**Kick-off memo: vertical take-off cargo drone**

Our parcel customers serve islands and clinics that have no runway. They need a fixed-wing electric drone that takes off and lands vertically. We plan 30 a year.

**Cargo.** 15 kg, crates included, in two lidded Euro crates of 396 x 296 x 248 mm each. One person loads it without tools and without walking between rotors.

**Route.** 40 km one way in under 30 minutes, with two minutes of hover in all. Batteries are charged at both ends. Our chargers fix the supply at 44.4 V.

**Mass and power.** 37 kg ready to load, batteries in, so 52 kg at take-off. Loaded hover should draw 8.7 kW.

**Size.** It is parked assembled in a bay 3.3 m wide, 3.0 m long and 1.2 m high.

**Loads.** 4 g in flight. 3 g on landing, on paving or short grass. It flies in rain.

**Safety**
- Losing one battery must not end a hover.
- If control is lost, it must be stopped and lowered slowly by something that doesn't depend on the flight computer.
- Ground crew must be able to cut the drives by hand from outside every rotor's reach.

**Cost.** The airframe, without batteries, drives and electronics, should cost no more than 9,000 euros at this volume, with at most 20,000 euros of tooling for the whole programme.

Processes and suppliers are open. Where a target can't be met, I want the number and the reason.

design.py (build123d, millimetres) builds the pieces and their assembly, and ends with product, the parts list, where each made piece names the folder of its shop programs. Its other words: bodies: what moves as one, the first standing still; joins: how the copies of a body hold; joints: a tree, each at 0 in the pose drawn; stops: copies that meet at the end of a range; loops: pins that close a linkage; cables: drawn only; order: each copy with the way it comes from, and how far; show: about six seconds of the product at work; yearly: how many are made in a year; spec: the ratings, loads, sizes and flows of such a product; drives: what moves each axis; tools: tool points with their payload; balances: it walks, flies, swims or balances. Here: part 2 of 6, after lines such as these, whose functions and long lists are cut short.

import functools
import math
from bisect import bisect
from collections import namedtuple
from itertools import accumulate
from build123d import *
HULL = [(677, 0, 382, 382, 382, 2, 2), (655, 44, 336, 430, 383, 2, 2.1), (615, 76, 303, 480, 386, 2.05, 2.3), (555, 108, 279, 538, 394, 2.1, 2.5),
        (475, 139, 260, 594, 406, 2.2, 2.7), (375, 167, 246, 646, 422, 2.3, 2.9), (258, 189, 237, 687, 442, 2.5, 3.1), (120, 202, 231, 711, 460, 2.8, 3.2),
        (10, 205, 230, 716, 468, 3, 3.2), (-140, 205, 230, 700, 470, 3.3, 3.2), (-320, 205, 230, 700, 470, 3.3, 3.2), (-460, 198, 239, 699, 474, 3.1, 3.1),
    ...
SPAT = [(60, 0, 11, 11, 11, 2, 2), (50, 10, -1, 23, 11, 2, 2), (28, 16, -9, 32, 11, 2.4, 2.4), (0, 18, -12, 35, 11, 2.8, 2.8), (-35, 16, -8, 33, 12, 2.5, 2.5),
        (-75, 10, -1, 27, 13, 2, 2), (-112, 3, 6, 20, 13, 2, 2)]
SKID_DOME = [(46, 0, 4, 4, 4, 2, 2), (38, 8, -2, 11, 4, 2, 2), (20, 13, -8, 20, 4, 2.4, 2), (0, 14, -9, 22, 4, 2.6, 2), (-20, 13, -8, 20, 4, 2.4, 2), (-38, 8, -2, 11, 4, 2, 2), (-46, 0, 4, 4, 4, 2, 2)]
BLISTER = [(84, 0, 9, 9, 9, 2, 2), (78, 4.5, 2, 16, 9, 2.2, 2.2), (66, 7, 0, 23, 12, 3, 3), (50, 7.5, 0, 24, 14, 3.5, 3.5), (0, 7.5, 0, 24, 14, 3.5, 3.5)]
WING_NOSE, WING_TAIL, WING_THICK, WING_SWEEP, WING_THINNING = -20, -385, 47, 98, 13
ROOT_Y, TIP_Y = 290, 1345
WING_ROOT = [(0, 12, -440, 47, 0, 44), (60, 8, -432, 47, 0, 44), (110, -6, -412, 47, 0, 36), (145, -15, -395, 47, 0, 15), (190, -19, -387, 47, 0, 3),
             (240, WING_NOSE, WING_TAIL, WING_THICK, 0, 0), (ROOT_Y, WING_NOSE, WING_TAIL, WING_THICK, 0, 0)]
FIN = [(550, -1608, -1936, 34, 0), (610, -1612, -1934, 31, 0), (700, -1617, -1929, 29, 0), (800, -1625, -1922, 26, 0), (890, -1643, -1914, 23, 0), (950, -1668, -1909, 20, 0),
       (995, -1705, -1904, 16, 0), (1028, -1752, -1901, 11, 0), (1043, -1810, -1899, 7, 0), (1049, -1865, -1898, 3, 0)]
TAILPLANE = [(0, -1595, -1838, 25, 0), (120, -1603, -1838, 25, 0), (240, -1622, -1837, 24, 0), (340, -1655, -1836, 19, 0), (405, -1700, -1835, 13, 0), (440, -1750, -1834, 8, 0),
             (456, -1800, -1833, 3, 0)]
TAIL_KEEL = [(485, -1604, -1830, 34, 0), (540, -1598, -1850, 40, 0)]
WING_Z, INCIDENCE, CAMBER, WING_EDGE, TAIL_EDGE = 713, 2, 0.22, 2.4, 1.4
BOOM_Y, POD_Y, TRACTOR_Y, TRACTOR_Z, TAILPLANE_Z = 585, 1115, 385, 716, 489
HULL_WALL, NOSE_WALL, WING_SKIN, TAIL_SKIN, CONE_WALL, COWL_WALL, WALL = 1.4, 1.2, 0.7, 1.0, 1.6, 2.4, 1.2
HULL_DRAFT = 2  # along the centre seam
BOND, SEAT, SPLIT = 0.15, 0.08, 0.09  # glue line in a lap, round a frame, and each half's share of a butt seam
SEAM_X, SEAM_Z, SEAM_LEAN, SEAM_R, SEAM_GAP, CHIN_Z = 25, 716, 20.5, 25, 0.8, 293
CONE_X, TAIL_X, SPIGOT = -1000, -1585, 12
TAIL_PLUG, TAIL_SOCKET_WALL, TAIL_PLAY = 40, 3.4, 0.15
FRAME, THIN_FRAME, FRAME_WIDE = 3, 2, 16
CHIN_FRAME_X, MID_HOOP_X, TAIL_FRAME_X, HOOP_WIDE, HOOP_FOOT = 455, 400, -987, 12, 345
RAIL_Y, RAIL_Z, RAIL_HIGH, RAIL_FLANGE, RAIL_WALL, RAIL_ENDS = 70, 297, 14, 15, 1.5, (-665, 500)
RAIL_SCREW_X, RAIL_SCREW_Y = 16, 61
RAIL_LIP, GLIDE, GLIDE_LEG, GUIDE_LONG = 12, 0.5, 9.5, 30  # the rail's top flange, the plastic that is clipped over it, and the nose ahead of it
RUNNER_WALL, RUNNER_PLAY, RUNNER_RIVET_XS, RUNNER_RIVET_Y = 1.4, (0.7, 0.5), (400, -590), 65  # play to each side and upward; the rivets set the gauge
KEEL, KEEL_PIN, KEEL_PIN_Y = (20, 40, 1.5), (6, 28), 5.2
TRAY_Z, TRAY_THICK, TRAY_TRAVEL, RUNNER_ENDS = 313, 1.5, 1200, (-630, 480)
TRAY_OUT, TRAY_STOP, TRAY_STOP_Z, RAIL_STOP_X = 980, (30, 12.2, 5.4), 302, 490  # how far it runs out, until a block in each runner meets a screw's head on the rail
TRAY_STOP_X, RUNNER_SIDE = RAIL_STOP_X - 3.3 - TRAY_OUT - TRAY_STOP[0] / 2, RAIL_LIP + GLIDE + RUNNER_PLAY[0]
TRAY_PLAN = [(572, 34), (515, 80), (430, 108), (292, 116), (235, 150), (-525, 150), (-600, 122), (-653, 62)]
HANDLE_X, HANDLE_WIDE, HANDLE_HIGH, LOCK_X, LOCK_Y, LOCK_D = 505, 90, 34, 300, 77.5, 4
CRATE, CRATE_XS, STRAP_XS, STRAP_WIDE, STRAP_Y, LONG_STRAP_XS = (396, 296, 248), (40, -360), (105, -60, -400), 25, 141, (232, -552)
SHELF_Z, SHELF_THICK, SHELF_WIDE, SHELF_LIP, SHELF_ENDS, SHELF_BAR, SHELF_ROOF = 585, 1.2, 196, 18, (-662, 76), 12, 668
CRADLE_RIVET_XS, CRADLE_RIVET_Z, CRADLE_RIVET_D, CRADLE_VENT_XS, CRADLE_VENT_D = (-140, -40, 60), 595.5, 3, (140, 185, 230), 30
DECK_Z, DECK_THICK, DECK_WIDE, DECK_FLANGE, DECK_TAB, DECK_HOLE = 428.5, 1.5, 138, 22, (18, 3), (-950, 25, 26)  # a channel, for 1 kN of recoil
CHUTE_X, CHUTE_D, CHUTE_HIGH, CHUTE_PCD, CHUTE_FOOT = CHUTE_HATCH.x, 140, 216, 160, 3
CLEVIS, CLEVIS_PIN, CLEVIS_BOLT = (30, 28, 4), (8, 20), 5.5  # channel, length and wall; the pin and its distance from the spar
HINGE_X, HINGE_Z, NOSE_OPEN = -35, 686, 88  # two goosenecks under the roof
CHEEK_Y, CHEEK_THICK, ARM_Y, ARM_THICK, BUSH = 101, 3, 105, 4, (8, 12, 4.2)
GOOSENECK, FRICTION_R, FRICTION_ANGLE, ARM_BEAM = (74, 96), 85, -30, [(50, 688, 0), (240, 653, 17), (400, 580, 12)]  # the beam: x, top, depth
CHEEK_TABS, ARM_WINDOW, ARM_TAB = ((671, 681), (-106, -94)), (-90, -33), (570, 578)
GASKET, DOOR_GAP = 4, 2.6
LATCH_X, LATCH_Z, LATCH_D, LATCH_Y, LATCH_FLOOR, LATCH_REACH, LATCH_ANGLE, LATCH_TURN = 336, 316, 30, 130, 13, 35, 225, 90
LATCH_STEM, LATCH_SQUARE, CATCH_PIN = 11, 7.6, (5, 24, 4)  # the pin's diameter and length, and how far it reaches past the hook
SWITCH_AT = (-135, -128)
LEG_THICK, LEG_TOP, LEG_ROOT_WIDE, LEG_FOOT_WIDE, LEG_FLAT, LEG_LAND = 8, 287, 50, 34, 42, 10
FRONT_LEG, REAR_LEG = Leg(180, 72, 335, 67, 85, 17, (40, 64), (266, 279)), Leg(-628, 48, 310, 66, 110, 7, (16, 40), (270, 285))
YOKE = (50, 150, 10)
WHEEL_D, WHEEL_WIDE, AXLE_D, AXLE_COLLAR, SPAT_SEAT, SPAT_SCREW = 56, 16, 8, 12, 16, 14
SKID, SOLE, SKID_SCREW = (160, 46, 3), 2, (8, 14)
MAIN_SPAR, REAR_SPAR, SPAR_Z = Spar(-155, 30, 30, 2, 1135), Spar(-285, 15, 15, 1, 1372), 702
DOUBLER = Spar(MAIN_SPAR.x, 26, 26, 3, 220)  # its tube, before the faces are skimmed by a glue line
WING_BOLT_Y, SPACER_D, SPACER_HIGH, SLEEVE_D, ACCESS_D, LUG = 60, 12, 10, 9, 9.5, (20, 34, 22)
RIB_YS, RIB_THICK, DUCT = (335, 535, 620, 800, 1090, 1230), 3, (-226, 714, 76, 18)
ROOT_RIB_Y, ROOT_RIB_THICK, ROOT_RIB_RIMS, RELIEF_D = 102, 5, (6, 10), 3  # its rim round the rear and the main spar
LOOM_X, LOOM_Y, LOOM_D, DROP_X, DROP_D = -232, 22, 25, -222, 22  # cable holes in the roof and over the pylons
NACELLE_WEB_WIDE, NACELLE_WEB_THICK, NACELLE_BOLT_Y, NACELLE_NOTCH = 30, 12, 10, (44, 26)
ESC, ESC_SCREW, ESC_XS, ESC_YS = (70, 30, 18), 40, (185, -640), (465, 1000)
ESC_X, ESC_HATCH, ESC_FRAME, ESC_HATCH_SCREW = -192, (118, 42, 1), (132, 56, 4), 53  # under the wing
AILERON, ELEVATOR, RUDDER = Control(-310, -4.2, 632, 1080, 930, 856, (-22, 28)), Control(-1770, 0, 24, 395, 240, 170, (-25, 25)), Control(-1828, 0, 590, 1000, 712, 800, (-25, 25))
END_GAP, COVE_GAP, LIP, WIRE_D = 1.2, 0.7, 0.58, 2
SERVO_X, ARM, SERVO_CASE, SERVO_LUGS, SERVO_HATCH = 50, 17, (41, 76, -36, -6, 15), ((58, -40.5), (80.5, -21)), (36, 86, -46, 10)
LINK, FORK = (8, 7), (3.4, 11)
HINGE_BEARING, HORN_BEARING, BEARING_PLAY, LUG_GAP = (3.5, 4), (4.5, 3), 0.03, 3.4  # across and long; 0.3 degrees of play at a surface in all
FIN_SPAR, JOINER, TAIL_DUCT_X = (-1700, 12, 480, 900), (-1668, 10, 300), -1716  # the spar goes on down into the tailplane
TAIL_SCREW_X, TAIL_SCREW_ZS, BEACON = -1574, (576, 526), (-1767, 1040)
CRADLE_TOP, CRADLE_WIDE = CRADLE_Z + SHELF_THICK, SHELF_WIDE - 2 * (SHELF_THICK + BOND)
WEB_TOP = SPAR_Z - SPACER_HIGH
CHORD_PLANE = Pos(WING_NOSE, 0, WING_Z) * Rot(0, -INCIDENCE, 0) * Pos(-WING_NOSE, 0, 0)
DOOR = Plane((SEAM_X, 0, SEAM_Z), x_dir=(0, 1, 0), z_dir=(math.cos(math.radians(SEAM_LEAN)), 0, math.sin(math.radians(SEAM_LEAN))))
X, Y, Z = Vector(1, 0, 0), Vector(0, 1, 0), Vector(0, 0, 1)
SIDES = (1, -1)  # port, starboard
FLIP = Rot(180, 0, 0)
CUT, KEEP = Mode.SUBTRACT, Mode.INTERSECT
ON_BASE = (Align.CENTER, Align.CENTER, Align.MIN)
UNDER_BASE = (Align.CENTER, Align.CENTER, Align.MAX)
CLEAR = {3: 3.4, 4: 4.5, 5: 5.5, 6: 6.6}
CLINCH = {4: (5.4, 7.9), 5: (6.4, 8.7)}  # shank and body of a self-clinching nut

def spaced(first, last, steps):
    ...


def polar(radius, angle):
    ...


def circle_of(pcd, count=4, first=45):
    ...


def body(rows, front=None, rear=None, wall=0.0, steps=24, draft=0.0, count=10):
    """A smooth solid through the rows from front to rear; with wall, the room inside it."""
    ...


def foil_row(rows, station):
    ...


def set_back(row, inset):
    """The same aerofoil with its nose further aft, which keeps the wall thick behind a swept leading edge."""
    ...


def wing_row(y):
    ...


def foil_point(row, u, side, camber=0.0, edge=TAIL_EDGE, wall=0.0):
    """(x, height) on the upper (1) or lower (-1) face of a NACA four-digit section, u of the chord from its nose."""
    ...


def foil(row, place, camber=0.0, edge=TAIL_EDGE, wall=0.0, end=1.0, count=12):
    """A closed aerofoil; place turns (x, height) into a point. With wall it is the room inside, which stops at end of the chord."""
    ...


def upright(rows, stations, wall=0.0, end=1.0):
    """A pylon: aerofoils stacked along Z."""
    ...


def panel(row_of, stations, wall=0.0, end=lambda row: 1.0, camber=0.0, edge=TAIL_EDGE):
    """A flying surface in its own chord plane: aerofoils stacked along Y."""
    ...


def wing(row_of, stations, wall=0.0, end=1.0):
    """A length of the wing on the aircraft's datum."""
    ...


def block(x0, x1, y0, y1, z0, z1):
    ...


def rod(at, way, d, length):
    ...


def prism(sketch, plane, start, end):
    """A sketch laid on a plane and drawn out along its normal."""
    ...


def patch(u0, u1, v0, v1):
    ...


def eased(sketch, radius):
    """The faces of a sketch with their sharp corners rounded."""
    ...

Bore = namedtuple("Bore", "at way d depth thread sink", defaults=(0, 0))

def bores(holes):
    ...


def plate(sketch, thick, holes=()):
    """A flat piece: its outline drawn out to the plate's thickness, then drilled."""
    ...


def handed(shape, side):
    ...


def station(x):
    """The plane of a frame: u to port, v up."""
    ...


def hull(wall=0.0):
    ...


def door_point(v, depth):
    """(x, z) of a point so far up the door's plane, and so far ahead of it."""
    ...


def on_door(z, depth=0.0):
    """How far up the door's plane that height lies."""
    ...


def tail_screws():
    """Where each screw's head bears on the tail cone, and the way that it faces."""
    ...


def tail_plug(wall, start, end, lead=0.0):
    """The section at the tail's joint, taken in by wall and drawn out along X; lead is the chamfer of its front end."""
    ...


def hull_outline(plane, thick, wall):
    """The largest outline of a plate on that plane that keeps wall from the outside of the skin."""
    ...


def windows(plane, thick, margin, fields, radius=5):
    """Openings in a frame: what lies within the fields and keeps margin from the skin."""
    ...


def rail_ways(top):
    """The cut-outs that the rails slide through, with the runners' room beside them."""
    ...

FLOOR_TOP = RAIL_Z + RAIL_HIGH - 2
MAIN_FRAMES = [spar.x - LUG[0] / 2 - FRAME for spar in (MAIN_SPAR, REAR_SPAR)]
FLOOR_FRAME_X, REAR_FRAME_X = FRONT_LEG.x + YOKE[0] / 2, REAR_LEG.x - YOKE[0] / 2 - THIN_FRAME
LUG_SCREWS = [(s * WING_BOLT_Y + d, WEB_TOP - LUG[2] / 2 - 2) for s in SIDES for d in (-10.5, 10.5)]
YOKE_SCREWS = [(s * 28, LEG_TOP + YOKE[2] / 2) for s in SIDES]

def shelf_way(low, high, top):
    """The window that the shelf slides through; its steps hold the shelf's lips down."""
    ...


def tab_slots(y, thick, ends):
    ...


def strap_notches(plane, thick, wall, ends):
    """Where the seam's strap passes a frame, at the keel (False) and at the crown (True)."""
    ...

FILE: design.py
def make_floor_frame(x):
    with BuildSketch() as sketch:
        add(hull_outline(station(x), THIN_FRAME, HULL_WALL + SEAT / 3))  # the skin slopes away from the edge, which leaves room for the glue
        add([patch(s * (RAIL_Y + 14), s * 250, CHIN_Z - 2, 800) for s in SIDES] + [patch(-250, 250, FLOOR_TOP, 800), *rail_ways(FLOOR_TOP + 5)], mode=CUT)
        add(strap_notches(station(x), THIN_FRAME, HULL_WALL, [False]), mode=CUT)
        if x == FLOOR_FRAME_X:
            with Locations(YOKE_SCREWS):
                Circle(CLEAR[4] / 2, mode=CUT)
            with Locations([(y, 264) for y in (-88, -44, 0, 44, 88)]):
                Circle(13, mode=CUT)
        else:
            with Locations((0, 287)):
                SlotOverall(70, 20, mode=CUT)
    return plate(sketch.sketch, THIN_FRAME)


DOOR_FRAME, DOOR_HOOP = DOOR.offset(-DOOR_GAP / 2 - THIN_FRAME), DOOR.offset(DOOR_GAP / 2)


def make_door_frame():
    shelf, wide, cradle = on_door(SHELF_Z, -DOOR_GAP / 2), ARM_Y + ARM_THICK + 1, CRADLE_WIDE / 2 + 0.3
    with BuildSketch() as sketch:
        add(hull_outline(DOOR_FRAME, THIN_FRAME, HULL_WALL + SEAT))
        add(patch(-250, 250, -600, on_door(RAIL_Z + 16)), mode=CUT)
        add(windows(DOOR_FRAME, THIN_FRAME, 14, [patch(-250, 250, on_door(270), shelf - SHELF_BAR - 3)], 8), mode=CUT)
        add(shelf_way(shelf, on_door(SHELF_Z + SHELF_LIP, -DOOR_GAP / 2 - THIN_FRAME), ARM_WINDOW[0] + 10), mode=CUT)
        add(patch(-cradle, cradle, shelf, ARM_WINDOW[0]), mode=CUT)
        with Locations((0, on_door(CRADLE_RIVET_Z, -(DOOR_GAP + THIN_FRAME) / 2))):
            SlotOverall(SHELF_WIDE + 2 * CRADLE_RIVET_D, 2.5 * CRADLE_RIVET_D, mode=CUT)  # the heads of the cradle's rivets pass here
        add(eased(patch(-wide, wide, *ARM_WINDOW), 1) + tab_slots(CHEEK_Y, CHEEK_THICK, CHEEK_TABS[1]), mode=CUT)
        with Locations(SWITCH_AT):
            Circle(3.1, mode=CUT)
        with Locations((-SWITCH_AT[0], SWITCH_AT[1] + 10)):
            Circle(18, mode=CUT)
    return plate(sketch.sketch, THIN_FRAME)


def make_hoop(at_door):
    """Each has a lobe for either hinge arm: the door hoop's is notched, the nose hoop's slotted."""
    plane = DOOR_HOOP if at_door else station(MID_HOOP_X)
    top, lobe, slot = (-32, -56, (-60, -29)) if at_door else (618, ARM_TAB[0] - 6, ARM_TAB)
    with BuildSketch() as sketch:
        add(hull_outline(plane, THIN_FRAME, NOSE_WALL + SEAT))
        with BuildSketch(mode=CUT):
            add(windows(plane, THIN_FRAME, HOOP_WIDE, [patch(-250, 250, on_door(270) if at_door else 270, top)], 8))
            add([face for s in SIDES for face in eased(patch(s * (ARM_Y - 7), s * (ARM_Y + ARM_THICK + 60), lobe, top + 20), 3)], mode=CUT)
        add([patch(-250, 250, -600, on_door(HOOP_FOOT) if at_door else HOOP_FOOT), *tab_slots(ARM_Y, ARM_THICK, slot)], mode=CUT)
        if not at_door:
            add(strap_notches(plane, THIN_FRAME, NOSE_WALL, [True]), mode=CUT)
    return plate(sketch.sketch, THIN_FRAME)


def make_gasket():
    plane = DOOR_FRAME.offset(THIN_FRAME)
    with BuildSketch() as sketch:
        add(hull_outline(plane, GASKET, 3))
        add([hull_outline(plane, GASKET, 11), patch(-250, 250, -600, on_door(HOOP_FOOT + 2))], mode=CUT)
    return plate(sketch.sketch, GASKET)


SHEET_BEND = 1.5
DECK_ENDS = (TAIL_FRAME_X + THIN_FRAME + 0.1, REAR_FRAME_X - 0.1)


def channel_section(wide, deep, t):
    """A sheet with both edges folded up, on its underside."""
    w = wide / 2
    with BuildSketch() as sketch:
        Polygon((-w, 0), (w, 0), (w, deep), (w - t, deep), (w - t, t), (t - w, t), (t - w, deep), (-w, deep), align=None)
        fillet(sketch.vertices().group_by(Axis.Y)[1], SHEET_BEND)
        fillet(sketch.vertices().group_by(Axis.Y)[0], SHEET_BEND + t)
    return sketch.sketch


@functools.cache
def deck_openings():
    with BuildSketch() as sketch:
        with Locations((CHUTE_X, 0)):
            Circle(44)
            with Locations(circle_of(CHUTE_PCD)):
                Circle(CLINCH[5][0] / 2)
        with Locations(DECK_HOLE[:2]):
            Circle(DECK_HOLE[2] / 2)
    return sketch.sketch


def make_deck():
    """Its flanges hang down, and run on as tabs through the crossbars of both frames."""
    (rear, front), (high, long), t, w = DECK_ENDS, DECK_TAB, DECK_THICK, DECK_WIDE / 2
    with BuildPart() as part:
        add(prism(channel_section(DECK_WIDE, DECK_FLANGE + t, t), Plane((rear, 0, t), x_dir=-Y, z_dir=X), 0, front - rear))
        add([block(rear - long, front + long, s * (w - t), s * w, -DECK_FLANGE, high - DECK_FLANGE) for s in SIDES])
        extrude(deck_openings(), t, mode=CUT)
    return part.part


LUG_HOLES = [Bore((0, 0, 0), -Z, 6, LUG[2] + 2, LUG[2] + 2), *(Bore((-LUG[0] / 2, u - WING_BOLT_Y, v - WEB_TOP), X, 4, 14, 11) for u, v in LUG_SCREWS[:2])]


def make_wing_lug():
    with BuildPart() as part:
        Box(*LUG, align=UNDER_BASE)
        add(bores(LUG_HOLES), mode=CUT)
    return part.part


# ---------------------------------------------------------------- nose hinge and latches
def round_hinge(radius, angle):
    """(x, z) of a point about the nose's pivot."""
    u, v = polar(radius, angle)
    return HINGE_X + u, HINGE_Z + v


HINGE_STUDS = [(HINGE_X, HINGE_Z), round_hinge(FRICTION_R, FRICTION_ANGLE)]
SPOKE_ANGLE = FRICTION_ANGLE - NOSE_OPEN - 8


def make_hinge_cheek():
    """In side view. It spans from the main frame to the door frame, and carries the pivot and the friction stud."""
    (low, high), (foot, head) = CHEEK_TABS
    rear, back = MAIN_FRAMES[0] + FRAME, -DOOR_GAP / 2 - THIN_FRAME
    with BuildSketch() as sketch:
        Polygon((rear, low - 4), (HINGE_X - 5, HINGE_Z - 16), door_point(foot - 4, back), door_point(head + 32, back), (HINGE_X + 13, HINGE_Z + 8), (HINGE_X, HINGE_Z + 9), (rear, high + 3), align=None)
        Polygon(*(door_point(v, back + d) for v, d in ((foot, -1), (foot, THIN_FRAME), (head, THIN_FRAME), (head, -1))), align=None)
        add(patch(MAIN_FRAMES[0], rear + 1, low, high))
        with Locations(HINGE_STUDS):
            Circle(2.5, mode=CUT)
    return plate(sketch.sketch, CHEEK_THICK)


def make_hinge_arm():
    """In side view: a spoke, a gooseneck round the fuselage's edge, and a beam to both hoops. The slot's end stops the open nose."""
    inner, outer = GOOSENECK
    play = math.degrees((CLEAR[5] - 5) / 2 / FRICTION_R)
    with BuildSketch() as sketch:
        with Locations((HINGE_X, HINGE_Z)):
            Circle(outer)
            Circle(inner, mode=CUT)
            Polygon((0, 0), *(polar(2 * outer, a) for a in spaced(SPOKE_ANGLE, 0, 3)), align=None, mode=KEEP)
            with Locations(Rot(0, 0, SPOKE_ANGLE)):
                Circle(8)
                add(patch(0, outer - 2, -8, 8))
        Polygon(round_hinge(inner + 1, 0), round_hinge(outer - 1, -16), *((x, z - deep) for x, z, deep in ARM_BEAM[1:]), *((x, z) for x, z, _ in ARM_BEAM[::-1]), align=None)
        add(patch(MID_HOOP_X - 1, MID_HOOP_X + THIN_FRAME + 2, *ARM_TAB))
        SlotArc(Edge.make_three_point_arc(*(round_hinge(FRICTION_R, a) for a in spaced(FRICTION_ANGLE - NOSE_OPEN + play, FRICTION_ANGLE + 2, 2))), CLEAR[5], mode=CUT)
        with Locations((HINGE_X, HINGE_Z)):
            Circle(BUSH[0] / 2 + 0.1, mode=CUT)
    return plate(sketch.sketch, ARM_THICK)


def make_hinge_bush():
    d, flange, long = BUSH
    with BuildPart() as part:
        Cylinder(flange / 2, ARM_Y - CHEEK_Y - CHEEK_THICK, align=ON_BASE)
        chamfer(part.edges().filter_by(GeomType.CIRCLE), 0.2)
        Cylinder(d / 2, ARM_Y - CHEEK_Y - CHEEK_THICK + long, align=ON_BASE)
        chamfer(part.edges().group_by(Axis.Z)[-1], 0.2)
        Cylinder(2.6, 20, mode=CUT)
    return part.part


CATCH_AT = Vector(LATCH_X + polar(LATCH_REACH, LATCH_ANGLE)[0], 0, LATCH_Z + polar(LATCH_REACH, LATCH_ANGLE)[1])
CATCH_FOOT = LATCH_Y + CATCH_PIN[2] - CATCH_PIN[1]
HOOK_THICK, HOOK_ARM = 2, (-13, -2.5)  # the arm's edges, beside the line from spindle to pin


def latch_plane(y, turn=0):
    """Across the latch's spindle, with u toward the catch pin."""
    u, v = polar(1, LATCH_ANGLE - turn)
    return Plane((LATCH_X, y, LATCH_Z), x_dir=(u, 0, v), z_dir=-Y)


@functools.cache
def port_latch_cup():
    at = lambda y: (LATCH_X, y, LATCH_Z)
    with BuildPart() as part:
        add(rod(at(LATCH_Y), Y, LATCH_D + 8, 60))
        add(hull(NOSE_WALL + BOND), mode=KEEP)
        with BuildPart():
            add(rod(at(LATCH_Y), Y, LATCH_D - 2 * BOND, 60))
            add(hull(), mode=KEEP)
        add([rod(at(LATCH_Y + LATCH_FLOOR), Y, LATCH_D - 4, 60), rod(at(LATCH_Y - 1), Y, LATCH_STEM + 0.4, 20)], mode=CUT)
        add(prism(patch(2, 7, HOOK_ARM[0] - 4, HOOK_ARM[0]), latch_plane(LATCH_Y, LATCH_TURN), -1, HOOK_THICK + 0.5))  # stop
    return part.part


def make_latch_cup(side):
    return handed(port_latch_cup(), side)


def make_latch_knob():
    """Z points out of the nose from the cup's inner face."""
    with BuildPart() as part:
        with Locations((0, 0, LATCH_FLOOR + 0.6)):
            Cylinder(LATCH_D / 2 - 3, 3, align=ON_BASE)
            with Locations(Rot(0, 0, -LATCH_ANGLE % 90)):
                Box(22, 5, 15, align=ON_BASE)
        fillet(part.edges().group_by(Axis.Z)[-1].sort_by(SortBy.LENGTH)[:2], 6)
        Cylinder(LATCH_STEM / 2, LATCH_FLOOR + 1, align=ON_BASE)
        Box(LATCH_SQUARE, LATCH_SQUARE, HOOK_THICK - 0.1, align=UNDER_BASE)
        add(rod((0, 0, -HOOK_THICK), Z, 2.7, 14), mode=CUT)
    return part.part


def make_hook():
    with BuildSketch() as sketch:
        Circle(-HOOK_ARM[0] - 4)
        add(eased(patch(0, LATCH_REACH + 8, HOOK_ARM[0], HOOK_ARM[1]), 2))
        Polygon((LATCH_REACH + 2.7, -6), (LATCH_REACH + 8, -6), (LATCH_REACH + 7.5, 8), (LATCH_REACH + 3.5, 8), (LATCH_REACH + 2.6, 3), align=None)
        Rectangle(LATCH_SQUARE + 0.2, LATCH_SQUARE + 0.2, mode=CUT)
    return plate(sketch.sketch, HOOK_THICK)


@functools.cache
def port_keeper():
    with BuildPart() as part:
        add(block(CATCH_AT.X - 14, CATCH_AT.X + 14, LATCH_Y - 26, LATCH_Y - 6, 230, CATCH_AT.Z + 6))
        chamfer(part.edges().filter_by(Axis.Y).group_by(Axis.Z)[-1], 7)
        add(hull(HULL_WALL + BOND), mode=KEEP)
        add(rod(CATCH_AT + Y * CATCH_FOOT, Y, CATCH_PIN[0] + 0.2, CATCH_PIN[1]), mode=CUT)
    return part.part


def make_keeper(side):
    return handed(port_keeper(), side)


# ---------------------------------------------------------------- rails, tray and load
def rail_section():
    """A Z profile, about the foot of its web: u outboard, v up."""
    w, f, h = RAIL_WALL, RAIL_FLANGE, RAIL_HIGH
    return [(-f, 0), (0, 0), (0, h - w), (RAIL_LIP, h - w), (RAIL_LIP, h), (-w, h), (-w, w), (-f, w)]


def glide_section():
    """Clips over the rail's top flange; the same origin."""
    low, high, root = RAIL_HIGH - RAIL_WALL, RAIL_HIGH, RAIL_LIP + GLIDE - GLIDE_LEG
    return [(root, low - GLIDE), (RAIL_LIP + GLIDE, low - GLIDE), (RAIL_LIP + GLIDE, high + GLIDE), (root, high + GLIDE), (root, high), (RAIL_LIP, high), (RAIL_LIP, low), (root, low)]


def runner_section():
    """Hooks round the glide; the same origin."""
    w, inner, top = RUNNER_WALL, RUNNER_RIVET_Y - RAIL_Y - 4.6, TRAY_Z - RAIL_Z - 0.1
    side, hook = RAIL_LIP + GLIDE + RUNNER_PLAY[0], RAIL_HIGH - RAIL_WALL - GLIDE - RUNNER_PLAY[1]
    return [(inner, top - w + 0.05), (side, top - w + 0.05), (side, hook), (4, hook), (4, hook - w), (side, hook - w), (side, 2), (side + w, 2), (side + w, top), (inner, top)]


def rail_holes(side):
    return [Bore((LOCK_X, side * (LOCK_Y - RAIL_Y), RAIL_HIGH), -Z, LOCK_D + 0.5, 3), Bore((RAIL_STOP_X, 0, TRAY_STOP_Z - RAIL_Z), -Y * side, 4, 3),
            *(Bore((leg.x + s * RAIL_SCREW_X, side * (RAIL_SCREW_Y - RAIL_Y), RAIL_WALL), -Z, CLEAR[4], 3) for leg in (FRONT_LEG, REAR_LEG) for s in SIDES)]


def runner_holes(side):
    top = TRAY_Z - RAIL_Z - 0.1
    return [Bore((LOCK_X, side * (LOCK_Y - RAIL_Y), top), -Z, LOCK_D + 0.1, 9),
            Bore((TRAY_STOP_X, side * (RUNNER_SIDE + RUNNER_WALL), TRAY_STOP_Z - RAIL_Z), -Y * side, 3.2, 3), *(Bore((x, side * (RUNNER_RIVET_Y - RAIL_Y), top), -Z, 3.1, 3) for x in RUNNER_RIVET_XS)]


def make_profile(points, ends, holes, side):
    with BuildPart() as part:
        with BuildSketch(station(ends[0])):
            Polygon(*[(side * u, v) for u, v in points[::side]], align=None)
        extrude(amount=ends[1] - ends[0], dir=X)
        add(bores(holes), mode=CUT)
    return part.part


def make_rail(side):
    return make_profile(rail_section(), RAIL_ENDS, rail_holes(side), side)


def make_runner(side):
    return make_profile(runner_section(), RUNNER_ENDS, runner_holes(side), side)


def make_glide(side):
    return make_profile(glide_section(), RAIL_ENDS, [Bore((LOCK_X, side * (LOCK_Y - RAIL_Y), RAIL_HIGH + GLIDE), -Z, LOCK_D + 0.5, 4)], side)


def make_rail_guide(side):
    """The rail's nose, about its end. The runner is laid on the narrow tip, and the flange then widens into its hook."""
    low, high, wide, inner = RAIL_HIGH - RAIL_WALL - GLIDE, RAIL_HIGH + GLIDE, RAIL_LIP + GLIDE, -RAIL_WALL - 1
    with BuildPart() as part:
        with BuildSketch(Plane.XY.offset(low)):
            Polygon((BOND, inner), (GUIDE_LONG, inner), (GUIDE_LONG, 1), (GUIDE_LONG - 10, 2), (3, wide), (BOND, wide), align=None)
        extrude(amount=high - low)
        add([block(-18, GUIDE_LONG, -8, -RAIL_WALL - BOND, RAIL_WALL + BOND, low), block(BOND, GUIDE_LONG, inner, 1, low - 4, low)])
        add(rod((RAIL_STOP_X - RAIL_ENDS[1], 0, TRAY_STOP_Z - RAIL_Z), -Y, 2.8, 9), mode=CUT)  # the tray's stop is screwed in here
        with BuildSketch(Plane.XZ):
            Polygon((GUIDE_LONG - 9, high), (GUIDE_LONG + 1, high - 2.2), (GUIDE_LONG + 1, high + 1), (GUIDE_LONG - 9, high + 1), align=None)
        extrude(amount=20, both=True, mode=CUT)
    return handed(part.part, side)


def make_tray():
    with BuildSketch() as sketch:
        Polygon(*TRAY_PLAN, *[(x, -y) for x, y in TRAY_PLAN[::-1]], align=None)
        fillet(sketch.vertices(), 40)
        with Locations([(x + d, 0) for x in CRATE_XS for d in (-87, 87)]):
            RectangleRounded(160, 114, 14, mode=CUT)
            with Locations((0, 106), (0, -106)):
                RectangleRounded(160, 36, 12, mode=CUT)
        with Locations([(x, s * RUNNER_RIVET_Y) for x in RUNNER_RIVET_XS for s in SIDES]):
            Circle(1.55, mode=CUT)
        with Locations([(x, s * STRAP_Y) for x in STRAP_XS for s in SIDES] + [(x, s * 45) for x in (330, 420, -590) for s in SIDES]):
            SlotOverall(STRAP_WIDE + 5, 4, mode=CUT)
        with Locations([(x, 0) for x in LONG_STRAP_XS]):
            SlotOverall(STRAP_WIDE + 5, 4, rotation=90, mode=CUT)
        with Locations([(HANDLE_X, s * HANDLE_WIDE / 2) for s in SIDES]):
            Circle(2, mode=CUT)
        with Locations([(LOCK_X, s * LOCK_Y) for s in SIDES]):
            Circle(LOCK_D / 2 + 0.25, mode=CUT)
    return plate(sketch.sketch, TRAY_THICK)


def make_handle():
    with BuildPart() as part:
        with BuildSketch(Plane.YZ):
            Rectangle(HANDLE_WIDE + 10, HANDLE_HIGH, align=(Align.CENTER, Align.MIN))
            Rectangle(HANDLE_WIDE - 10, HANDLE_HIGH - 7, align=(Align.CENTER, Align.MIN), mode=CUT)
        extrude(amount=5.5, both=True)
        fillet(part.edges().filter_by(Axis.X).filter_by(lambda e: e.center().Z > 1), 3)
        add([rod((0, s * HANDLE_WIDE / 2, 0), Z, 2.8, 14) for s in SIDES], mode=CUT)
    return part.part


def make_tray_stop():
    """Lies in the runner, about the inside of its outer wall."""
    with BuildPart() as part:
        Box(*TRAY_STOP, align=(Align.CENTER, Align.MAX, Align.CENTER))
        add(rod((0, 0, 0), -Y, 2.3, 9), mode=CUT)
    return part.part


def make_lock_pin():
    """Goes down through tray, runner, rail and the runner's lip; its ball is left off"""
    with BuildPart() as part:
        Cylinder(LOCK_D / 2, 13, align=UNDER_BASE)
        Cylinder(4.5, 10, align=ON_BASE)
        with Locations(Pos(0, 0, 17) * Rot(90, 0, 0)):
            Torus(10, 1)
    return part.part


def make_crate():
    long, wide, high = CRATE
    with BuildPart() as part:
        for z, less in ((0, 36), (high - 50, 14)):
            with BuildSketch(Plane.XY.offset(z)):
                RectangleRounded(long - less, wide - less, 14)
        loft()
        with BuildSketch(Plane.XY.offset(high - 50)):
            RectangleRounded(long, wide, 14)
        extrude(amount=44)
        with Locations([(x, s * (wide / 2 - 9), high - 6) for x in (-165, -55, 0, 150) for s in SIDES]):
            Box(34, 14, 6, align=ON_BASE)  # the lid's hinges
        with Locations([(s * (long / 2 - 9), y, high - 6) for y in (-95, 95) for s in SIDES]):
            Box(14, 50, 6, align=ON_BASE)
        with Locations([(s * long / 2, 0, high - 50) for s in SIDES]):
            Box(10, 120, 24, align=ON_BASE, mode=CUT)  # grips
        with Locations((0, 0, high - 8)):
            Box(long, 2, 3, align=ON_BASE, mode=CUT)
        with BuildPart(mode=CUT):
            for z, less in ((2.5, 41), (high - 10, 19)):
                with BuildSketch(Plane.XY.offset(z)):
                    RectangleRounded(long - less, wide - less, 12)
            loft()
    return part.part

def make_strap(foot, shoulder, top, edge=None):
    """Webbing over the load, in the XZ plane, down through a slot at each foot. It is sewn round the tray's edge or, without one, closes under the tray."""
    low, knee = -TRAY_THICK, CRATE[2] - 50
    with BuildPart() as part:
        with BuildSketch(Plane.XZ):
            for half, mode in (([(foot + 1, low - 1), (foot + 1, 1), (shoulder + 1.1, knee), (shoulder + 1.1, top + 1)], Mode.ADD),
                               ([(foot, low - 2 * bool(edge)), (foot, 1), (shoulder + 0.05, knee), (shoulder + 0.05, top)], CUT)):
                Polygon(*half, *[(-u, v) for u, v in half[::-1]], align=None, mode=mode)
            for s in SIDES if edge else ():
                add(patch(s * (foot + 0.5), s * (edge + 1), low - 1, 1))
                add(patch(s * (foot + 1), s * edge, low, 0), mode=CUT)
        extrude(amount=STRAP_WIDE / 2, both=True)
        with Locations((shoulder / 2, 0, top + 0.5)):
            Box(36, STRAP_WIDE + 6, 2.5, align=ON_BASE)  # buckle
    return part.part


# ================================================================ undercarriage
def leg_path(leg):
    """The middle of the leg's plate in the YZ plane, from its root to its foot."""
    z = LEG_TOP - LEG_THICK / 2
    with BuildLine() as path:
        flat = Line((leg.start - LEG_FLAT, z), (leg.start, z))
        bow = JernArc(flat @ 1, flat % 1, leg.radius, -leg.angle)
        land = Line(bow @ 1, bow @ 1 + (bow % 1) * LEG_LAND)
        knee = JernArc(land @ 1, land % 1, leg.knee, leg.angle - 90)
        Line(knee @ 1, ((knee @ 1).X, leg.foot))
    return path.wire()


def leg_half_width(leg, z):
    return (LEG_FOOT_WIDE + (LEG_ROOT_WIDE - LEG_FOOT_WIDE) * (z - leg.foot) / (LEG_TOP - leg.foot)) / 2


def foot_y(leg):
    return max(v.X for v in leg_path(leg).vertices())


def leg_holes(leg):
    outside = foot_y(leg) + LEG_THICK / 2
    foot = [Bore((0, outside, WHEEL_D / 2), -Y, CLEAR[5], 11)] if leg is FRONT_LEG else [Bore((s * SKID_SCREW[0], outside, SKID_SCREW[1]), -Y, 4, 12, 12) for s in SIDES]
    return [Bore((0, y, LEG_TOP), -Z, CLEAR[6], 11) for y in leg.bolts] + foot


def make_leg(leg):
    with BuildPart() as part:
        with BuildSketch(Plane.YZ):
            trace(leg_path(leg), LEG_THICK)
        extrude(amount=LEG_ROOT_WIDE, both=True)
        with BuildSketch(Plane.XZ):
            Polygon(*[(s * leg_half_width(leg, z), z) for s, z in ((-1, 0), (1, 0), (1, 300), (-1, 300))], align=None)
        extrude(amount=-450, mode=KEEP)
        add(bores(leg_holes(leg)), mode=CUT)
    return part.part


YOKE_HOLES = [*(Bore((0, s * y, YOKE[2]), -Z, 6, 14, 14) for y in sorted({*FRONT_LEG.bolts, *REAR_LEG.bolts}) for s in SIDES),
              *(Bore((t * RAIL_SCREW_X, s * RAIL_SCREW_Y, YOKE[2]), -Z, 4, 13, 13) for s in SIDES for t in SIDES),
              *(Bore((YOKE[0] / 2, y, YOKE[2] / 2), -X, 4, 13, 10) for y, _ in YOKE_SCREWS),
              *(Bore((-YOKE[0] / 2, s * KEEL_PIN_Y, YOKE[2] / 2), X, KEEL_PIN[0] + 0.1, KEEL_PIN[1] / 2) for s in SIDES)]


def make_yoke():
    with BuildSketch() as sketch:
        RectangleRounded(*YOKE[:2], 5)
    return plate(sketch.sketch, YOKE[2], YOKE_HOLES)


WHEEL_PLAY = 0.6
AXLE_LONG = SPAT_SEAT + WHEEL_WIDE / 2 + WHEEL_PLAY
AXLE_HOLES = [Bore((0, 0, 0), Z, 5, 18, 15), Bore((0, 0, AXLE_LONG), -Z, 5, 13, 10)]


def make_spat(side):
    """About the axle; the leg lies in a groove on its inboard face."""
    with BuildPart() as part:
        add(body(SPAT, rear=SPAT[-1][0], steps=16, count=8))
        with BuildPart(mode=CUT):
            add(body(SPAT, rear=SPAT[-1][0] + 22, wall=2, steps=16, count=8))
            add(block(-LEG_FOOT_WIDE / 2 - 4, LEG_FOOT_WIDE / 2 + 4, -30, 30, -30, 50), mode=CUT)
        add(rod((0, -SPAT_SEAT, 0), Y, AXLE_COLLAR + 5, SPAT_SEAT))
        add([rod((0, -WHEEL_WIDE / 2 - WHEEL_PLAY, 0), Y, WHEEL_D + 4, WHEEL_WIDE + 2 * WHEEL_PLAY), rod((0, 0, 0), -Y, AXLE_COLLAR + 0.3, 30),
             rod((0, 0, 0), Y, CLEAR[5], 30), rod((0, SPAT_SCREW, 0), Y, 10.2, 10)], mode=CUT)
        add(block(-LEG_FOOT_WIDE / 2 - 1.5, LEG_FOOT_WIDE / 2 + 1.5, -30, -SPAT_SEAT + 0.2, -30, 50), mode=CUT)
    return handed(part.part, side)


def make_axle():
    """Its collar is bolted to the leg; the spat is screwed to its end."""
    with BuildPart() as part:
        Cylinder(AXLE_COLLAR / 2, AXLE_LONG - WHEEL_WIDE - 2 * WHEEL_PLAY, align=ON_BASE)
        chamfer(part.edges().filter_by(GeomType.CIRCLE), 0.3)
        Cylinder(AXLE_D / 2 - 0.025, AXLE_LONG, align=ON_BASE)
        chamfer(part.edges().group_by(Axis.Z)[-1], 0.3)
        Cylinder(2.5, AXLE_LONG, align=ON_BASE, mode=CUT)
    return part.part


def make_wheel_hub():
    with BuildPart() as part:
        Cylinder(WHEEL_D / 2 - 6, WHEEL_WIDE - 4)
        Cylinder(8, WHEEL_WIDE)
        Cylinder(AXLE_D / 2 + 0.02, WHEEL_WIDE, mode=CUT)
    return part.part


def make_tyre():
    with BuildPart() as part:
        Cylinder(WHEEL_D / 2, WHEEL_WIDE - 3)
        fillet(part.edges().filter_by(GeomType.CIRCLE), 5)
        Cylinder(WHEEL_D / 2 - 6, WHEEL_WIDE, mode=CUT)
    return part.part


@functools.cache
def sole_outline():
    with BuildSketch() as sketch:
        RectangleRounded(*SKID[:2], 20)
    return sketch.sketch


def make_sole():
    return plate(sole_outline(), SOLE)


def make_skid():
    """On the floor under the leg; its screws come from +Y."""
    half = leg_half_width(REAR_LEG, 24) + 0.2
    with BuildPart() as part:
        add(body(SKID_DOME, steps=16, count=8))
        add(block(-60, 60, -30, 30, -20, SOLE + 1), mode=CUT)
        add(prism(sole_outline(), Plane.XY, SOLE, SOLE + SKID[2]))
        add(block(-half, half, -LEG_THICK / 2 - 0.3, LEG_THICK / 2, REAR_LEG.foot, 40), mode=CUT)
        for s in SIDES:
            at = Vector(s * SKID_SCREW[0], 0, SKID_SCREW[1])
            add([rod(at, Y, CLEAR[4], 20), rod(at + Y * (LEG_THICK / 2 + 4), Y, 8.4, 20)], mode=CUT)
    return part.part


# ================================================================ control surfaces
# Each is drawn in the chord plane of its wing, tailplane or fin: Y along the hinge, the linkage on +Z.
AILERON_PLANE, AILERON_FOIL = CHORD_PLANE * FLIP, (-CAMBER, WING_EDGE)  # upside down, so that the linkage lies under the wing; +Y is then to starboard


def fixed_row(control):
    return wing_row if control is AILERON else functools.partial(foil_row, TAILPLANE if control is ELEVATOR else FIN)


def fixed_panel(control, stations, wall=0.0, end=lambda row: 1.0, inset=0.0):
    return panel(lambda y: set_back(fixed_row(control)(y), inset), stations, wall, end, *(AILERON_FOIL if control is AILERON else ()))


def nose_radius(control, y):
    row = fixed_row(control)(y)
    u, shape = (control.hinge - row[0]) / (row[1] - row[0]), AILERON_FOIL if control is AILERON else ()
    return (foil_point(row, u, 1, *shape)[1] - foil_point(row, u, -1, *shape)[1]) / 2


def lip_x(control):
    """Where the fixed skin ends, far enough ahead of the hinge for the whole travel."""
    return control.hinge + round(LIP * max(nose_radius(control, y) for y in spaced(control.start, control.end, 4)), 1)


def at_link(control):
    return Pos(control.hinge, control.link, control.rise)


def bearing_seats(control):
    """The mouths of a surface's three hinge bearings, and the way in: at each end, and beside the lug toward the horn."""
    way = 1 if control.link > control.lug else -1
    return [(control.start + END_GAP, 1), (control.end - END_GAP, -1), (control.lug + way * LUG_GAP, way)]


def surface_body(control, start, end, wall=0.0):
    """A round nose about the hinge, and straight faces to the trailing edge."""
    wires = []
    for y in spaced(start, end, 3):
        r, tail, edge = nose_radius(control, y) - wall, fixed_row(control)(y)[1], (WING_EDGE if control is AILERON else TAIL_EDGE) / 2
        centre, short = Vector(control.hinge, y, control.rise), 0.22 * bool(wall)
        ends = [(Vector(tail, y, s * edge) * (1 - short) + (centre + Z * s * (r + wall)) * short) - Z * s * wall for s in SIDES]
        wires.append(Wire([Edge.make_three_point_arc(centre - Z * r, centre + X * r, centre + Z * r), *Wire.make_polygon([centre + Z * r, *ends, centre - Z * r], close=False).edges()]))
    return Solid.make_loft(wires)


@functools.cache
def moving_surface(control):
    start, end = control.start + END_GAP, control.end - END_GAP
    on_hinge = lambda y: (control.hinge, y, control.rise)
    ribs = [(start - 2, start + 4), (end - 4, end + 2), (control.lug - 8, control.lug + 8), (control.link - 3, control.link + 3)]
    with BuildPart() as part:
        add(surface_body(control, start, end))
        with BuildPart(mode=CUT):
            add(surface_body(control, start, end, 0.9))
            add([block(control.hinge - 150, control.hinge + 20, a, b, -30, 30) for a, b in ribs], mode=CUT)
        with BuildSketch(Plane.XZ.offset(-control.link)) as horn:
            with Locations((control.hinge, control.rise + ARM)):
                Circle(4)
            Polygon(*[(control.hinge + u, control.rise + v) for u, v in ((4, ARM), (-3.4, ARM + 2), (-5, ARM - 6), (-26, 2), (2, 2))], align=None)
        extrude(amount=1.5, both=True)
        add(block(control.hinge - 4.5, control.hinge + 20, control.lug - LUG_GAP, control.lug + LUG_GAP, -30, 30), mode=CUT)
        add([rod(on_hinge(start - 1), Y, WIRE_D + 0.6, end - start + 2), rod((control.hinge, control.link - 5, control.rise + ARM), Y, HORN_BEARING[0] + 0.1, 10),
             rod((control.hinge - 13, start - 1, control.rise * 0.85), Y, 4.2, end - start + 2)], mode=CUT)
        add([rod(on_hinge(y - way), Y * way, HINGE_BEARING[0] + 0.1, HINGE_BEARING[1] + 2) for y, way in bearing_seats(control)], mode=CUT)
    return part.part


def make_surface(control, side):
    return handed(moving_surface(control), side)


def surface_room(control):
    """What a fixed part gives up to its moving surface; the middle hinge lug stays."""
    cove = [Wire([Edge.make_circle(nose_radius(control, y) + COVE_GAP, Plane((control.hinge, y, control.rise), x_dir=-X, z_dir=Y))]) for y in spaced(control.start, control.end, 3)]
    with BuildPart() as room:
        add(Solid.make_loft(cove))
        add(block(control.hinge - 200, lip_x(control), control.start, control.end, -40, 40))
        add([rod((control.hinge, control.lug - 3, control.rise), Y, 7, 6), block(control.hinge, control.hinge + 30, control.lug - 3, control.lug + 3, control.rise - 2.5, control.rise + 2.5)], mode=CUT)
    return room.part


def hatch_outline(control, less=0.0):
    x0, x1, y0, y1 = SERVO_HATCH
    with BuildSketch() as sketch:
        with Locations((control.hinge, control.link)):
            with Locations(((x0 + x1) / 2, (y0 + y1) / 2)):
                RectangleRounded(x1 - x0 - 2 * less, y1 - y0 - 2 * less, 4 - less)
            with Locations((lip_x(control) - control.hinge - (10 if not less else 0), 0)):
                Rectangle(x0 + 10, 2 * (y1 - 1.5 - less), align=(Align.MIN, Align.CENTER))
    return sketch.sketch


def servo_room(control):
    """The pocket for a servo, the pilot holes for its screws and the way for its lead."""
    x0, x1, y0, y1, thick = SERVO_CASE
    cuts = [block(x0 - 0.3, x1 + 0.3, y0 - 0.3, y1 + 0.3, -thick / 2 - 0.2, 0), block(SERVO_X - 6, SERVO_X + 6, y1, 2.5, -6, 0), rod((x1 - 2, y0 + 4, -3), X, 6, 16),
            *(rod((x, y, 0), -Z, 1.7, 7.8) for x, y in SERVO_LUGS)]
    return [at_link(control) * cut for cut in cuts] + prism(hatch_outline(control), Plane.XY, control.rise + 6, 40) + [at_link(control) * block(*SERVO_HATCH, -1, 7)]


@functools.cache
def servo_cover(control):
    stations = spaced(control.link - 60, control.link + 20, 3)
    with BuildPart() as part:
        add(fixed_panel(control, stations))
        add(at_link(control) * body(BLISTER, rear=0, steps=16, count=8))
        add(prism(hatch_outline(control, 0.3), Plane.XY, control.rise + 2, 50), mode=KEEP)
        add(fixed_panel(control, stations, 1.1, lambda row: 0.93), mode=CUT)
        with BuildPart():
            add([at_link(control) * rod((x, y, 1), Z, 7.6, 30) for x, y in SERVO_LUGS])
            add(fixed_panel(control, stations, 0.5, lambda row: 0.93), mode=KEEP)
        add(at_link(control) * block(0, SERVO_X + 13, -4.6, 4.6, 0, ARM + 4.6), mode=CUT)
        add([at_link(control) * rod((x, y, z), Z, d, 30) for x, y in SERVO_LUGS for z, d in ((0, 2.4), (2.5, 5))], mode=CUT)
    return part.part


def make_servo_cover(control, side):
    return handed(servo_cover(control), side)


def make_servo_case():
    """About the linkage's place on the hinge line."""
    x0, x1, y0, y1, thick = SERVO_CASE
    with BuildPart() as part:
        add(block(x0, x1, y0, y1, -thick / 2, thick / 2))
        fillet(part.edges().filter_by(Axis.Y), 2)
        add([block(x - 5, x + 4, y - 4, y + 5, -1, 1) for x, y in SERVO_LUGS])
        add([rod((SERVO_X, y1 - 12, 0), Y, 6.06, 12), *(rod((x, y, -2), Z, 2.4, 4) for x, y in SERVO_LUGS)], mode=CUT)
    return part.part


def make_servo_output():
    """The splined shaft with its arm, about the shaft; the case lies toward -Y."""
    with BuildPart() as part:
        with BuildSketch(Plane.XZ):
            Circle(5)
            with Locations((0, ARM)):
                Circle(3.6)
            Polygon((-5, 0), (5, 0), (3.6, ARM), (-3.6, ARM), align=None)
        extrude(amount=1.5, both=True)
        add([rod((0, -5.8, 0), Y, 9, 5), rod((0, -17.9, 0), Y, 6, 13)])
        add(rod((0, -3, ARM), Y, 3 + BEARING_PLAY, 6), mode=CUT)
    return part.part


LINK_END = 3.5
LINK_HOLES = [Bore((x, -LINK[0] / 2, 0), Y, 3, LINK[0] + 2) for x in (0, SERVO_X)]


def make_link():
    with BuildPart() as part:
        with BuildSketch(Plane.XY.offset(-LINK[1] / 2)):
            with Locations((SERVO_X / 2, 0)):
                Rectangle(SERVO_X + 2 * LINK_END, LINK[0])
            with Locations((0, 0), (SERVO_X, 0)):
                SlotOverall(2 * FORK[1], FORK[0], mode=CUT)
        extrude(amount=LINK[1])
        add(bores(LINK_HOLES), mode=CUT)
    return part.part


def wire_ends(control):
    return (control.start - 5 if control is not ELEVATOR else control.start - 12), control.end + 5


def make_hinge_wire(control):
    with BuildPart() as part:
        Cylinder(WIRE_D / 2, wire_ends(control)[1] - wire_ends(control)[0], align=ON_BASE)
    return part.part


def tail_surface(control, stations, room, tip, ribs, spar, bosses=()):
    """A sintered tailplane half or fin: skin, ribs, servo pocket and the cove of its moving surface. room and tip are the stations of its two hollows."""
    rear = lambda row: min((control.hinge + 0.42 * row[2] + 2.2 - row[0]) / (row[1] - row[0]), 0.8)
    x0, x1, y0, y1 = SERVO_HATCH
    with BuildPart() as part:
        add(fixed_panel(control, stations))
        with BuildPart(mode=CUT):
            add([fixed_panel(control, room, TAIL_SKIN, rear, 2), fixed_panel(control, tip, TAIL_SKIN + 0.1, lambda row: 0.82, 4), rod((control.hinge + 36, room[-1] - 4, 0), Y, 5, tip[0] - room[-1] + 8)])
            add([block(-2000, -1500, y, y + 1.5, -30, 30) for y in ribs] + [at_link(control) * block(x0 - 1.5, x1 + 1.5, y0 - 1.5, y1 + 1.5, -30, 30),
                 at_link(control) * block(0, x0, -y1, y1, 4.5, 30), *bosses], mode=CUT)
        add(surface_room(control), mode=CUT)
        add(servo_room(control), mode=CUT)
        add([spar, rod((control.hinge, stations[0] - 1, 0), Y, WIRE_D + 0.1, wire_ends(control)[1] - stations[0] + 1.5)], mode=CUT)
    return part.part


@functools.cache
def port_tailplane():
    x, d, reach = JOINER
    with BuildPart() as part:
        add(tail_surface(ELEVATOR, [SPLIT, 60, 120, 180, 235, 285, 330, 367, 397, 421, 438, 449, 456], [3, 60, 120, 180, 235, 285, 330, 367, 400], [402, 412, 422, 432], (100, reach - 10),
                         rod((x, -1, 0), Y, d + 0.2, reach + 2), [rod((FIN_SPAR[0], 0, -20), Z, FIN_SPAR[1] + 7, 40)]))
        add(rod((FIN_SPAR[0], 0, FIN_SPAR[2] - TAILPLANE_Z - 0.3), Z, FIN_SPAR[1] + 0.2, 30), mode=CUT)
        add([rod((u, -1, 0), Y, 10, y) for u, y in ((TAIL_DUCT_X, 110), (-1642, 110))] + [rod((-1700, reach - 15, 0), Y, 9, 12), rod((TAIL_DUCT_X, 7, 0), Z, 8, 20)], mode=CUT)
    return part.part


def make_tailplane(side):
    return handed(port_tailplane(), side)


FIN_PLANE = Rot(-90, 0, 0)  # takes a starboard-handed surface upright, with its linkage to port


def make_fin():
    x, d, _, top = FIN_SPAR
    with BuildPart() as part:
        add(tail_surface(RUDDER, [550, 605, 660, 715, 770, 825, 875, 918, 954, 983, 1005, 1021, 1033, 1041, 1046, 1049], [548, 605, 660, 715, 770, 825, 875, 918, 954, 983, 1005],
                         [1007, 1014, 1021, 1028], (612, 780, top - 10), rod((x, 540, 0), Y, d + 0.2, top - 539)))
        add([rod((u, y - 3, 0), Y, 12, 8) for u, y in ((-1660, 612), (TAIL_DUCT_X - 10, 612), (-1760, 780), (-1665, 780), (-1760, top - 10))], mode=CUT)
        add([rod((BEACON[0], 975, 0), Y, 3.2, 80), rod((BEACON[0], BEACON[1] - 21, 0), Y, 5.1, 20), rod((BEACON[0], BEACON[1] - 7, 0), Y, 9.4, 20)], mode=CUT)
    with BuildPart() as fin:
        add(FIN_PLANE * handed(part.part, -1))
        add(tail_pod_body(-BOND), mode=CUT)
    return fin.part


@functools.cache
def tail_pod_body(wall=0.0):
    return body(HULL, TAIL_X - SPLIT - 3 * (wall > 0), HULL[-1][0] + 14 * (wall > 0), wall=wall, steps=16, draft=HULL_DRAFT)


TAIL_BRIDGE, TAIL_INSERT_SUNK = (TAIL_X + 8, TAIL_X + 32, 540), TAIL_SOCKET_WALL - 1 + TAIL_PLAY + 0.35


def make_tail_pod():
    """Its keel ends in a floor that is bonded on the tailplane; its plug has four inserts, and a bridge for the leads' connector."""
    (x, d, _, _), wall, (rear, front, bridge) = FIN_SPAR, TAIL_SOCKET_WALL + TAIL_PLAY, TAIL_BRIDGE
    saddle = lambda over: Pos(0, 0, TAILPLANE_Z) * Solid.extrude(Face(foil(foil_row(TAILPLANE, 0), lambda u, h: Vector(u, -60, h), wall=-BOND - over)), Y * 120)
    with BuildPart() as part:
        add([tail_pod_body(), upright(TAIL_KEEL, (485, 540)), tail_plug(wall, -2, TAIL_PLUG, 0.8)])
        with BuildPart(mode=CUT):
            add([tail_pod_body(WALL), upright(TAIL_KEEL, (484, 538), WALL, 0.9), tail_plug(wall + 1.8, -6, TAIL_PLUG + 1)])
            add([rod((x, 0, 470), Z, d + 4, 140), block(rear, front, -40, 40, bridge - 1.5, bridge), *(rod(at - out, -out, 11, 10) for at, out in tail_screws())], mode=CUT)
            add([saddle(1.8), block(-1900, -1500, -60, 60, 470, TAILPLANE_Z + 3.8)], mode=CUT)
        add(saddle(0), mode=CUT)
        add(block(-1900, -1500, -60, 60, 470, TAILPLANE_Z + 2), mode=CUT)
        add([rod((x, 0, 470), Z, d + 0.2, 170), rod((TAIL_DUCT_X - 10, 0, 560), Z, 12, 60), rod((HULL[-1][0] - 1, 0, HULL[-1][4]), X, 5.2, 18),
             *(rod((TAIL_DUCT_X, s * 7, TAILPLANE_Z), Z, 8, 20) for s in SIDES), *(rod(at, -out, 5, 12) for at, out in tail_screws())], mode=CUT)
    return part.part


def make_tube(d, wall, length):
    with BuildPart() as part:
        Cylinder(d / 2, length, align=ON_BASE)
        Cylinder(d / 2 - wall, length, align=ON_BASE, mode=CUT)
    return part.part


# ================================================================ wing
def in_chord_plane(x, y, z):
    return (CHORD_PLANE.inverse() * Pos(x, y, z)).position


def skin_section(y, face, tool=False):
    """One skin across the chord; tool gives what lies under it, down to the forming table."""
    row, us = wing_row(y), [t * t for t in spaced(0, 1, 12)]
    outer, inner = ([Vector(x if u < 1 else WING_TAIL, y, h if u else face * SPLIT) for u in us for x, h in [foil_point(row, u, face, CAMBER, WING_EDGE, wall)]] for wall in (0, WING_SKIN))
    curve = lambda points: Edge.make_spline(points, parameters=list(range(len(points))))
    if tool:
        skirt = [inner[-1], inner[-1] - X * 6, Vector(WING_TAIL - 7, y, -10 * face), Vector(inner[0].X + 1, y, -10 * face), inner[0]]
        return Wire([curve(inner), *Wire.make_polygon(skirt, close=False).edges()])
    return Wire([curve(outer), Edge.make_line(outer[-1], inner[-1]), curve(inner), Edge.make_line(inner[0], outer[0])])


@functools.cache
def skin_openings(face):
    """What the router cuts from the upper (1) or the lower (-1) skin."""
    wide, deep = NACELLE_NOTCH
    with BuildSketch() as sketch:
        add(eased(patch(WING_TAIL - 20, lip_x(AILERON), AILERON.start - 0.5, AILERON.end + 0.5), 1.6))
        add(eased(patch(WING_NOSE - deep, 0, TRACTOR_Y - wide / 2, TRACTOR_Y + wide / 2), 4))
        if face > 0:
            add(eased(patch(WING_NOSE - deep - 20, WING_NOSE - 10, TRACTOR_Y - 7, TRACTOR_Y + 7), 4))  # the cruise motor's phases
        if face < 0:
            add(hatch_outline(AILERON))
            with Locations([(ESC_X, y) for y in ESC_YS]):
                RectangleRounded(ESC_HATCH[1], ESC_HATCH[0], 6)
        for y in (BOOM_Y, POD_Y):
            with Locations([(in_chord_plane(spar.x, 0, SPAR_Z + (face > 0) * (spar.high + 8)).X, y) for spar in (MAIN_SPAR, REAR_SPAR)]):
                Circle(5.5 if face > 0 else SPACER_D / 2 + 0.4, mode=Mode.ADD)
            if face < 0:
                with Locations((DROP_X, y)):
                    SlotOverall(DROP_D + 20, DROP_D)
    return sketch.sketch


@functools.cache
def port_skin(face):
    with BuildPart() as part:
        add(Solid.make_loft([skin_section(y, face) for y in spaced(ROOT_Y + BOND, TIP_Y - BOND, 3)]))
        add(prism(skin_openings(face), Plane.XY, -40, 60), mode=CUT)
    return part.part


def make_wing_skin(face, side):
    return handed(port_skin(face), side)


def spar_room(spar, y0, y1, fit=0.15):
    return block(spar.x - spar.wide / 2 - fit, spar.x + spar.wide / 2 + fit, y0, y1, SPAR_Z - fit, SPAR_Z + spar.high + fit)


def through_tube(at, way, across, d):
    """A bolt's hole in one wall of a tube, and the hole in the other that passes its sleeve or its head."""
    return [Bore(at, way, CLEAR[d], 4), Bore(Vector(at) + way * across, -way, ACCESS_D, 4)]


CLEVIS_AT = Vector(MAIN_SPAR.x - MAIN_SPAR.wide / 2, 0, SPAR_Z + MAIN_SPAR.high / 2)
CLEVIS_HOLES = [*(Bore((0, 0, s * CLEVIS_BOLT), -X, CLINCH[5][0], CLEVIS[2] + 1) for s in SIDES), Bore((-CLEVIS_PIN[1], -CLEVIS[0] / 2, 0), Y, CLEVIS_PIN[0] + 0.1, CLEVIS[0] + 1)]


def make_clevis():
    """On the main spar's rear face, over the centre of mass; the parachute's bridle is looped round its pin."""
    wide, long, wall = CLEVIS
    with BuildPart() as part:
        with BuildSketch():
            add(patch(-wide, 0, -wide / 2, wide / 2))
            add(patch(-wide, -wall, wall - wide / 2, wide / 2 - wall), mode=CUT)
        extrude(amount=long / 2, both=True)
        add(bores(CLEVIS_HOLES), mode=CUT)
    return part.part


def spar_holes(spar):
    top, front = SPAR_Z + spar.high, spar.x + spar.wide / 2
    holes = [hole for y, d in ((WING_BOLT_Y, 6), (BOOM_Y, 5), (POD_Y, 5)) for s in SIDES for hole in through_tube((spar.x, s * y, top), -Z, spar.high, d)]
    if spar is MAIN_SPAR:
        holes += [hole for s in SIDES for t in SIDES for hole in through_tube((front, s * TRACTOR_Y + t * NACELLE_BOLT_Y, TRACTOR_Z), -X, spar.wide, 5)]
        holes += [hole for s in SIDES for hole in through_tube((CLEVIS_AT.X, 0, CLEVIS_AT.Z + s * CLEVIS_BOLT), X, spar.wide, 5)]
    return holes


def make_spar(spar):
    with BuildPart() as part:
        with BuildSketch(Plane.XZ):
            with Locations((spar.x, SPAR_Z + spar.high / 2)):
                Rectangle(spar.wide, spar.high)
                Rectangle(spar.wide - 2 * spar.wall, spar.high - 2 * spar.wall, mode=CUT)
        extrude(amount=spar.reach, both=True)
        add(bores(spar_holes(spar)), mode=CUT)
    return part.part


DOUBLER_HOLES = [*(Bore((0, s * WING_BOLT_Y, t * DOUBLER.high / 2), -Z * t, ACCESS_D, 4) for s in SIDES for t in SIDES),
                 *(Bore((t * DOUBLER.wide / 2, 0, s * CLEVIS_BOLT), -X * t, ACCESS_D, 4) for s in SIDES for t in SIDES)]


def make_spar_doubler():
    """Bonded in the middle of the main spar, across the wing bolts; its holes pass their sleeves and the heads of the clevis's bolts."""
    with BuildPart() as part:
        with BuildSketch(Plane.XZ):
            Rectangle(DOUBLER.wide - 2 * BOND, DOUBLER.high - 2 * BOND)
            Rectangle(DOUBLER.wide - 2 * DOUBLER.wall, DOUBLER.high - 2 * DOUBLER.wall, mode=CUT)
        extrude(amount=DOUBLER.reach, both=True)
        add(bores(DOUBLER_HOLES), mode=CUT)
    return part.part


def make_spacer(spar):
    """Stands under the spar; its sleeve reaches up to the top wall, so that the bolt can't crush the tube."""
    long = SPACER_HIGH + spar.high - spar.wall
    with BuildPart() as part:
        Cylinder(SPACER_D / 2, SPACER_HIGH, align=ON_BASE)
        chamfer(part.edges().filter_by(GeomType.CIRCLE), 0.3)
        Cylinder(SLEEVE_D / 2, long, align=ON_BASE)
        chamfer(part.edges().group_by(Axis.Z)[-1], 0.3)
        Cylinder(CLEAR[6] / 2, long, align=ON_BASE, mode=CUT)
    return part.part


@functools.cache
def nose_hole(nose):
    """Ahead of the spars; the foam runs through it from bay to bay."""
    with BuildSketch() as sketch:
        if nose > -75:
            with Locations(((nose + MAIN_SPAR.x) / 2 - 6, DUCT[1] + 4)):
                SlotOverall(nose - MAIN_SPAR.x - 52, DUCT[3])
        else:
            with Locations((nose - 45, DUCT[1])):
                Circle(DUCT[3] / 2)
    return sketch.sketch


@functools.cache
def duct_outline():
    """The cables' way between the spars."""
    with BuildSketch() as sketch:
        with Locations(DUCT[:2]):
            SlotOverall(*DUCT[2:])
    return sketch.sketch


def rib_outline(row, skin):
    """The room inside a skin, in side view."""
    flat = lambda x, h: Vector((p := (CHORD_PLANE * Pos(x, 0, h)).position).X, p.Z)
    return Face(foil(row, flat, CAMBER, WING_EDGE, skin + BOND, 0.95))


def make_rib(y):
    row = wing_row(y + RIB_THICK)
    with BuildSketch() as sketch:
        add(rib_outline(row, WING_SKIN))
        add([patch(s.x - s.wide / 2 - 0.15, s.x + s.wide / 2 + 0.15, SPAR_Z - 0.15, SPAR_Z + s.high + 0.15) for s in (MAIN_SPAR, REAR_SPAR) if y < s.reach], mode=CUT)
        add([duct_outline(), nose_hole(round(row[0]))], mode=CUT)
        if AILERON.start < y < AILERON.end:
            add(patch(WING_TAIL - 10, REAR_SPAR.x + REAR_SPAR.wide / 2, 680, 760), mode=CUT)
    return plate(sketch.sketch, RIB_THICK)


def make_root_rib():
    """Ties the spars together beside the wing bolts, and hands the boom's torque to them."""
    narrow, wide = ROOT_RIB_RIMS
    rear, front = REAR_SPAR.x - REAR_SPAR.wide / 2 - narrow, MAIN_SPAR.x + MAIN_SPAR.wide / 2 + wide
    blank = Face(Wire.make_polygon([(rear, SPAR_Z - narrow), (DUCT[0], SPAR_Z - wide), (front, SPAR_Z - wide), (front, 760), (rear, 760)]))
    with BuildSketch() as sketch:
        add(eased(blank & rib_outline(foil_row(WING_ROOT, ROOT_RIB_Y + ROOT_RIB_THICK), WALL), 3))
        add(duct_outline(), mode=CUT)
        for spar in (MAIN_SPAR, REAR_SPAR):
            with Locations((spar.x, SPAR_Z + spar.high / 2)):
                Rectangle(spar.wide + 2 * BOND, spar.high + 2 * BOND, mode=CUT)
                with GridLocations(spar.wide, spar.high, 2, 2):
                    Circle(RELIEF_D / 2, mode=CUT)
    return plate(sketch.sketch, ROOT_RIB_THICK)


def wing_spigot(y, start, end):
    """A ring with the inside section of the skins at y."""
    with BuildPart() as ring:
        add(wing(lambda _: wing_row(y), (start, end), WING_SKIN + BOND, 0.92))
        add(wing(lambda _: wing_row(y), (start - 1, end + 1), WING_SKIN + BOND + WALL, 0.86), mode=CUT)
    return ring.part
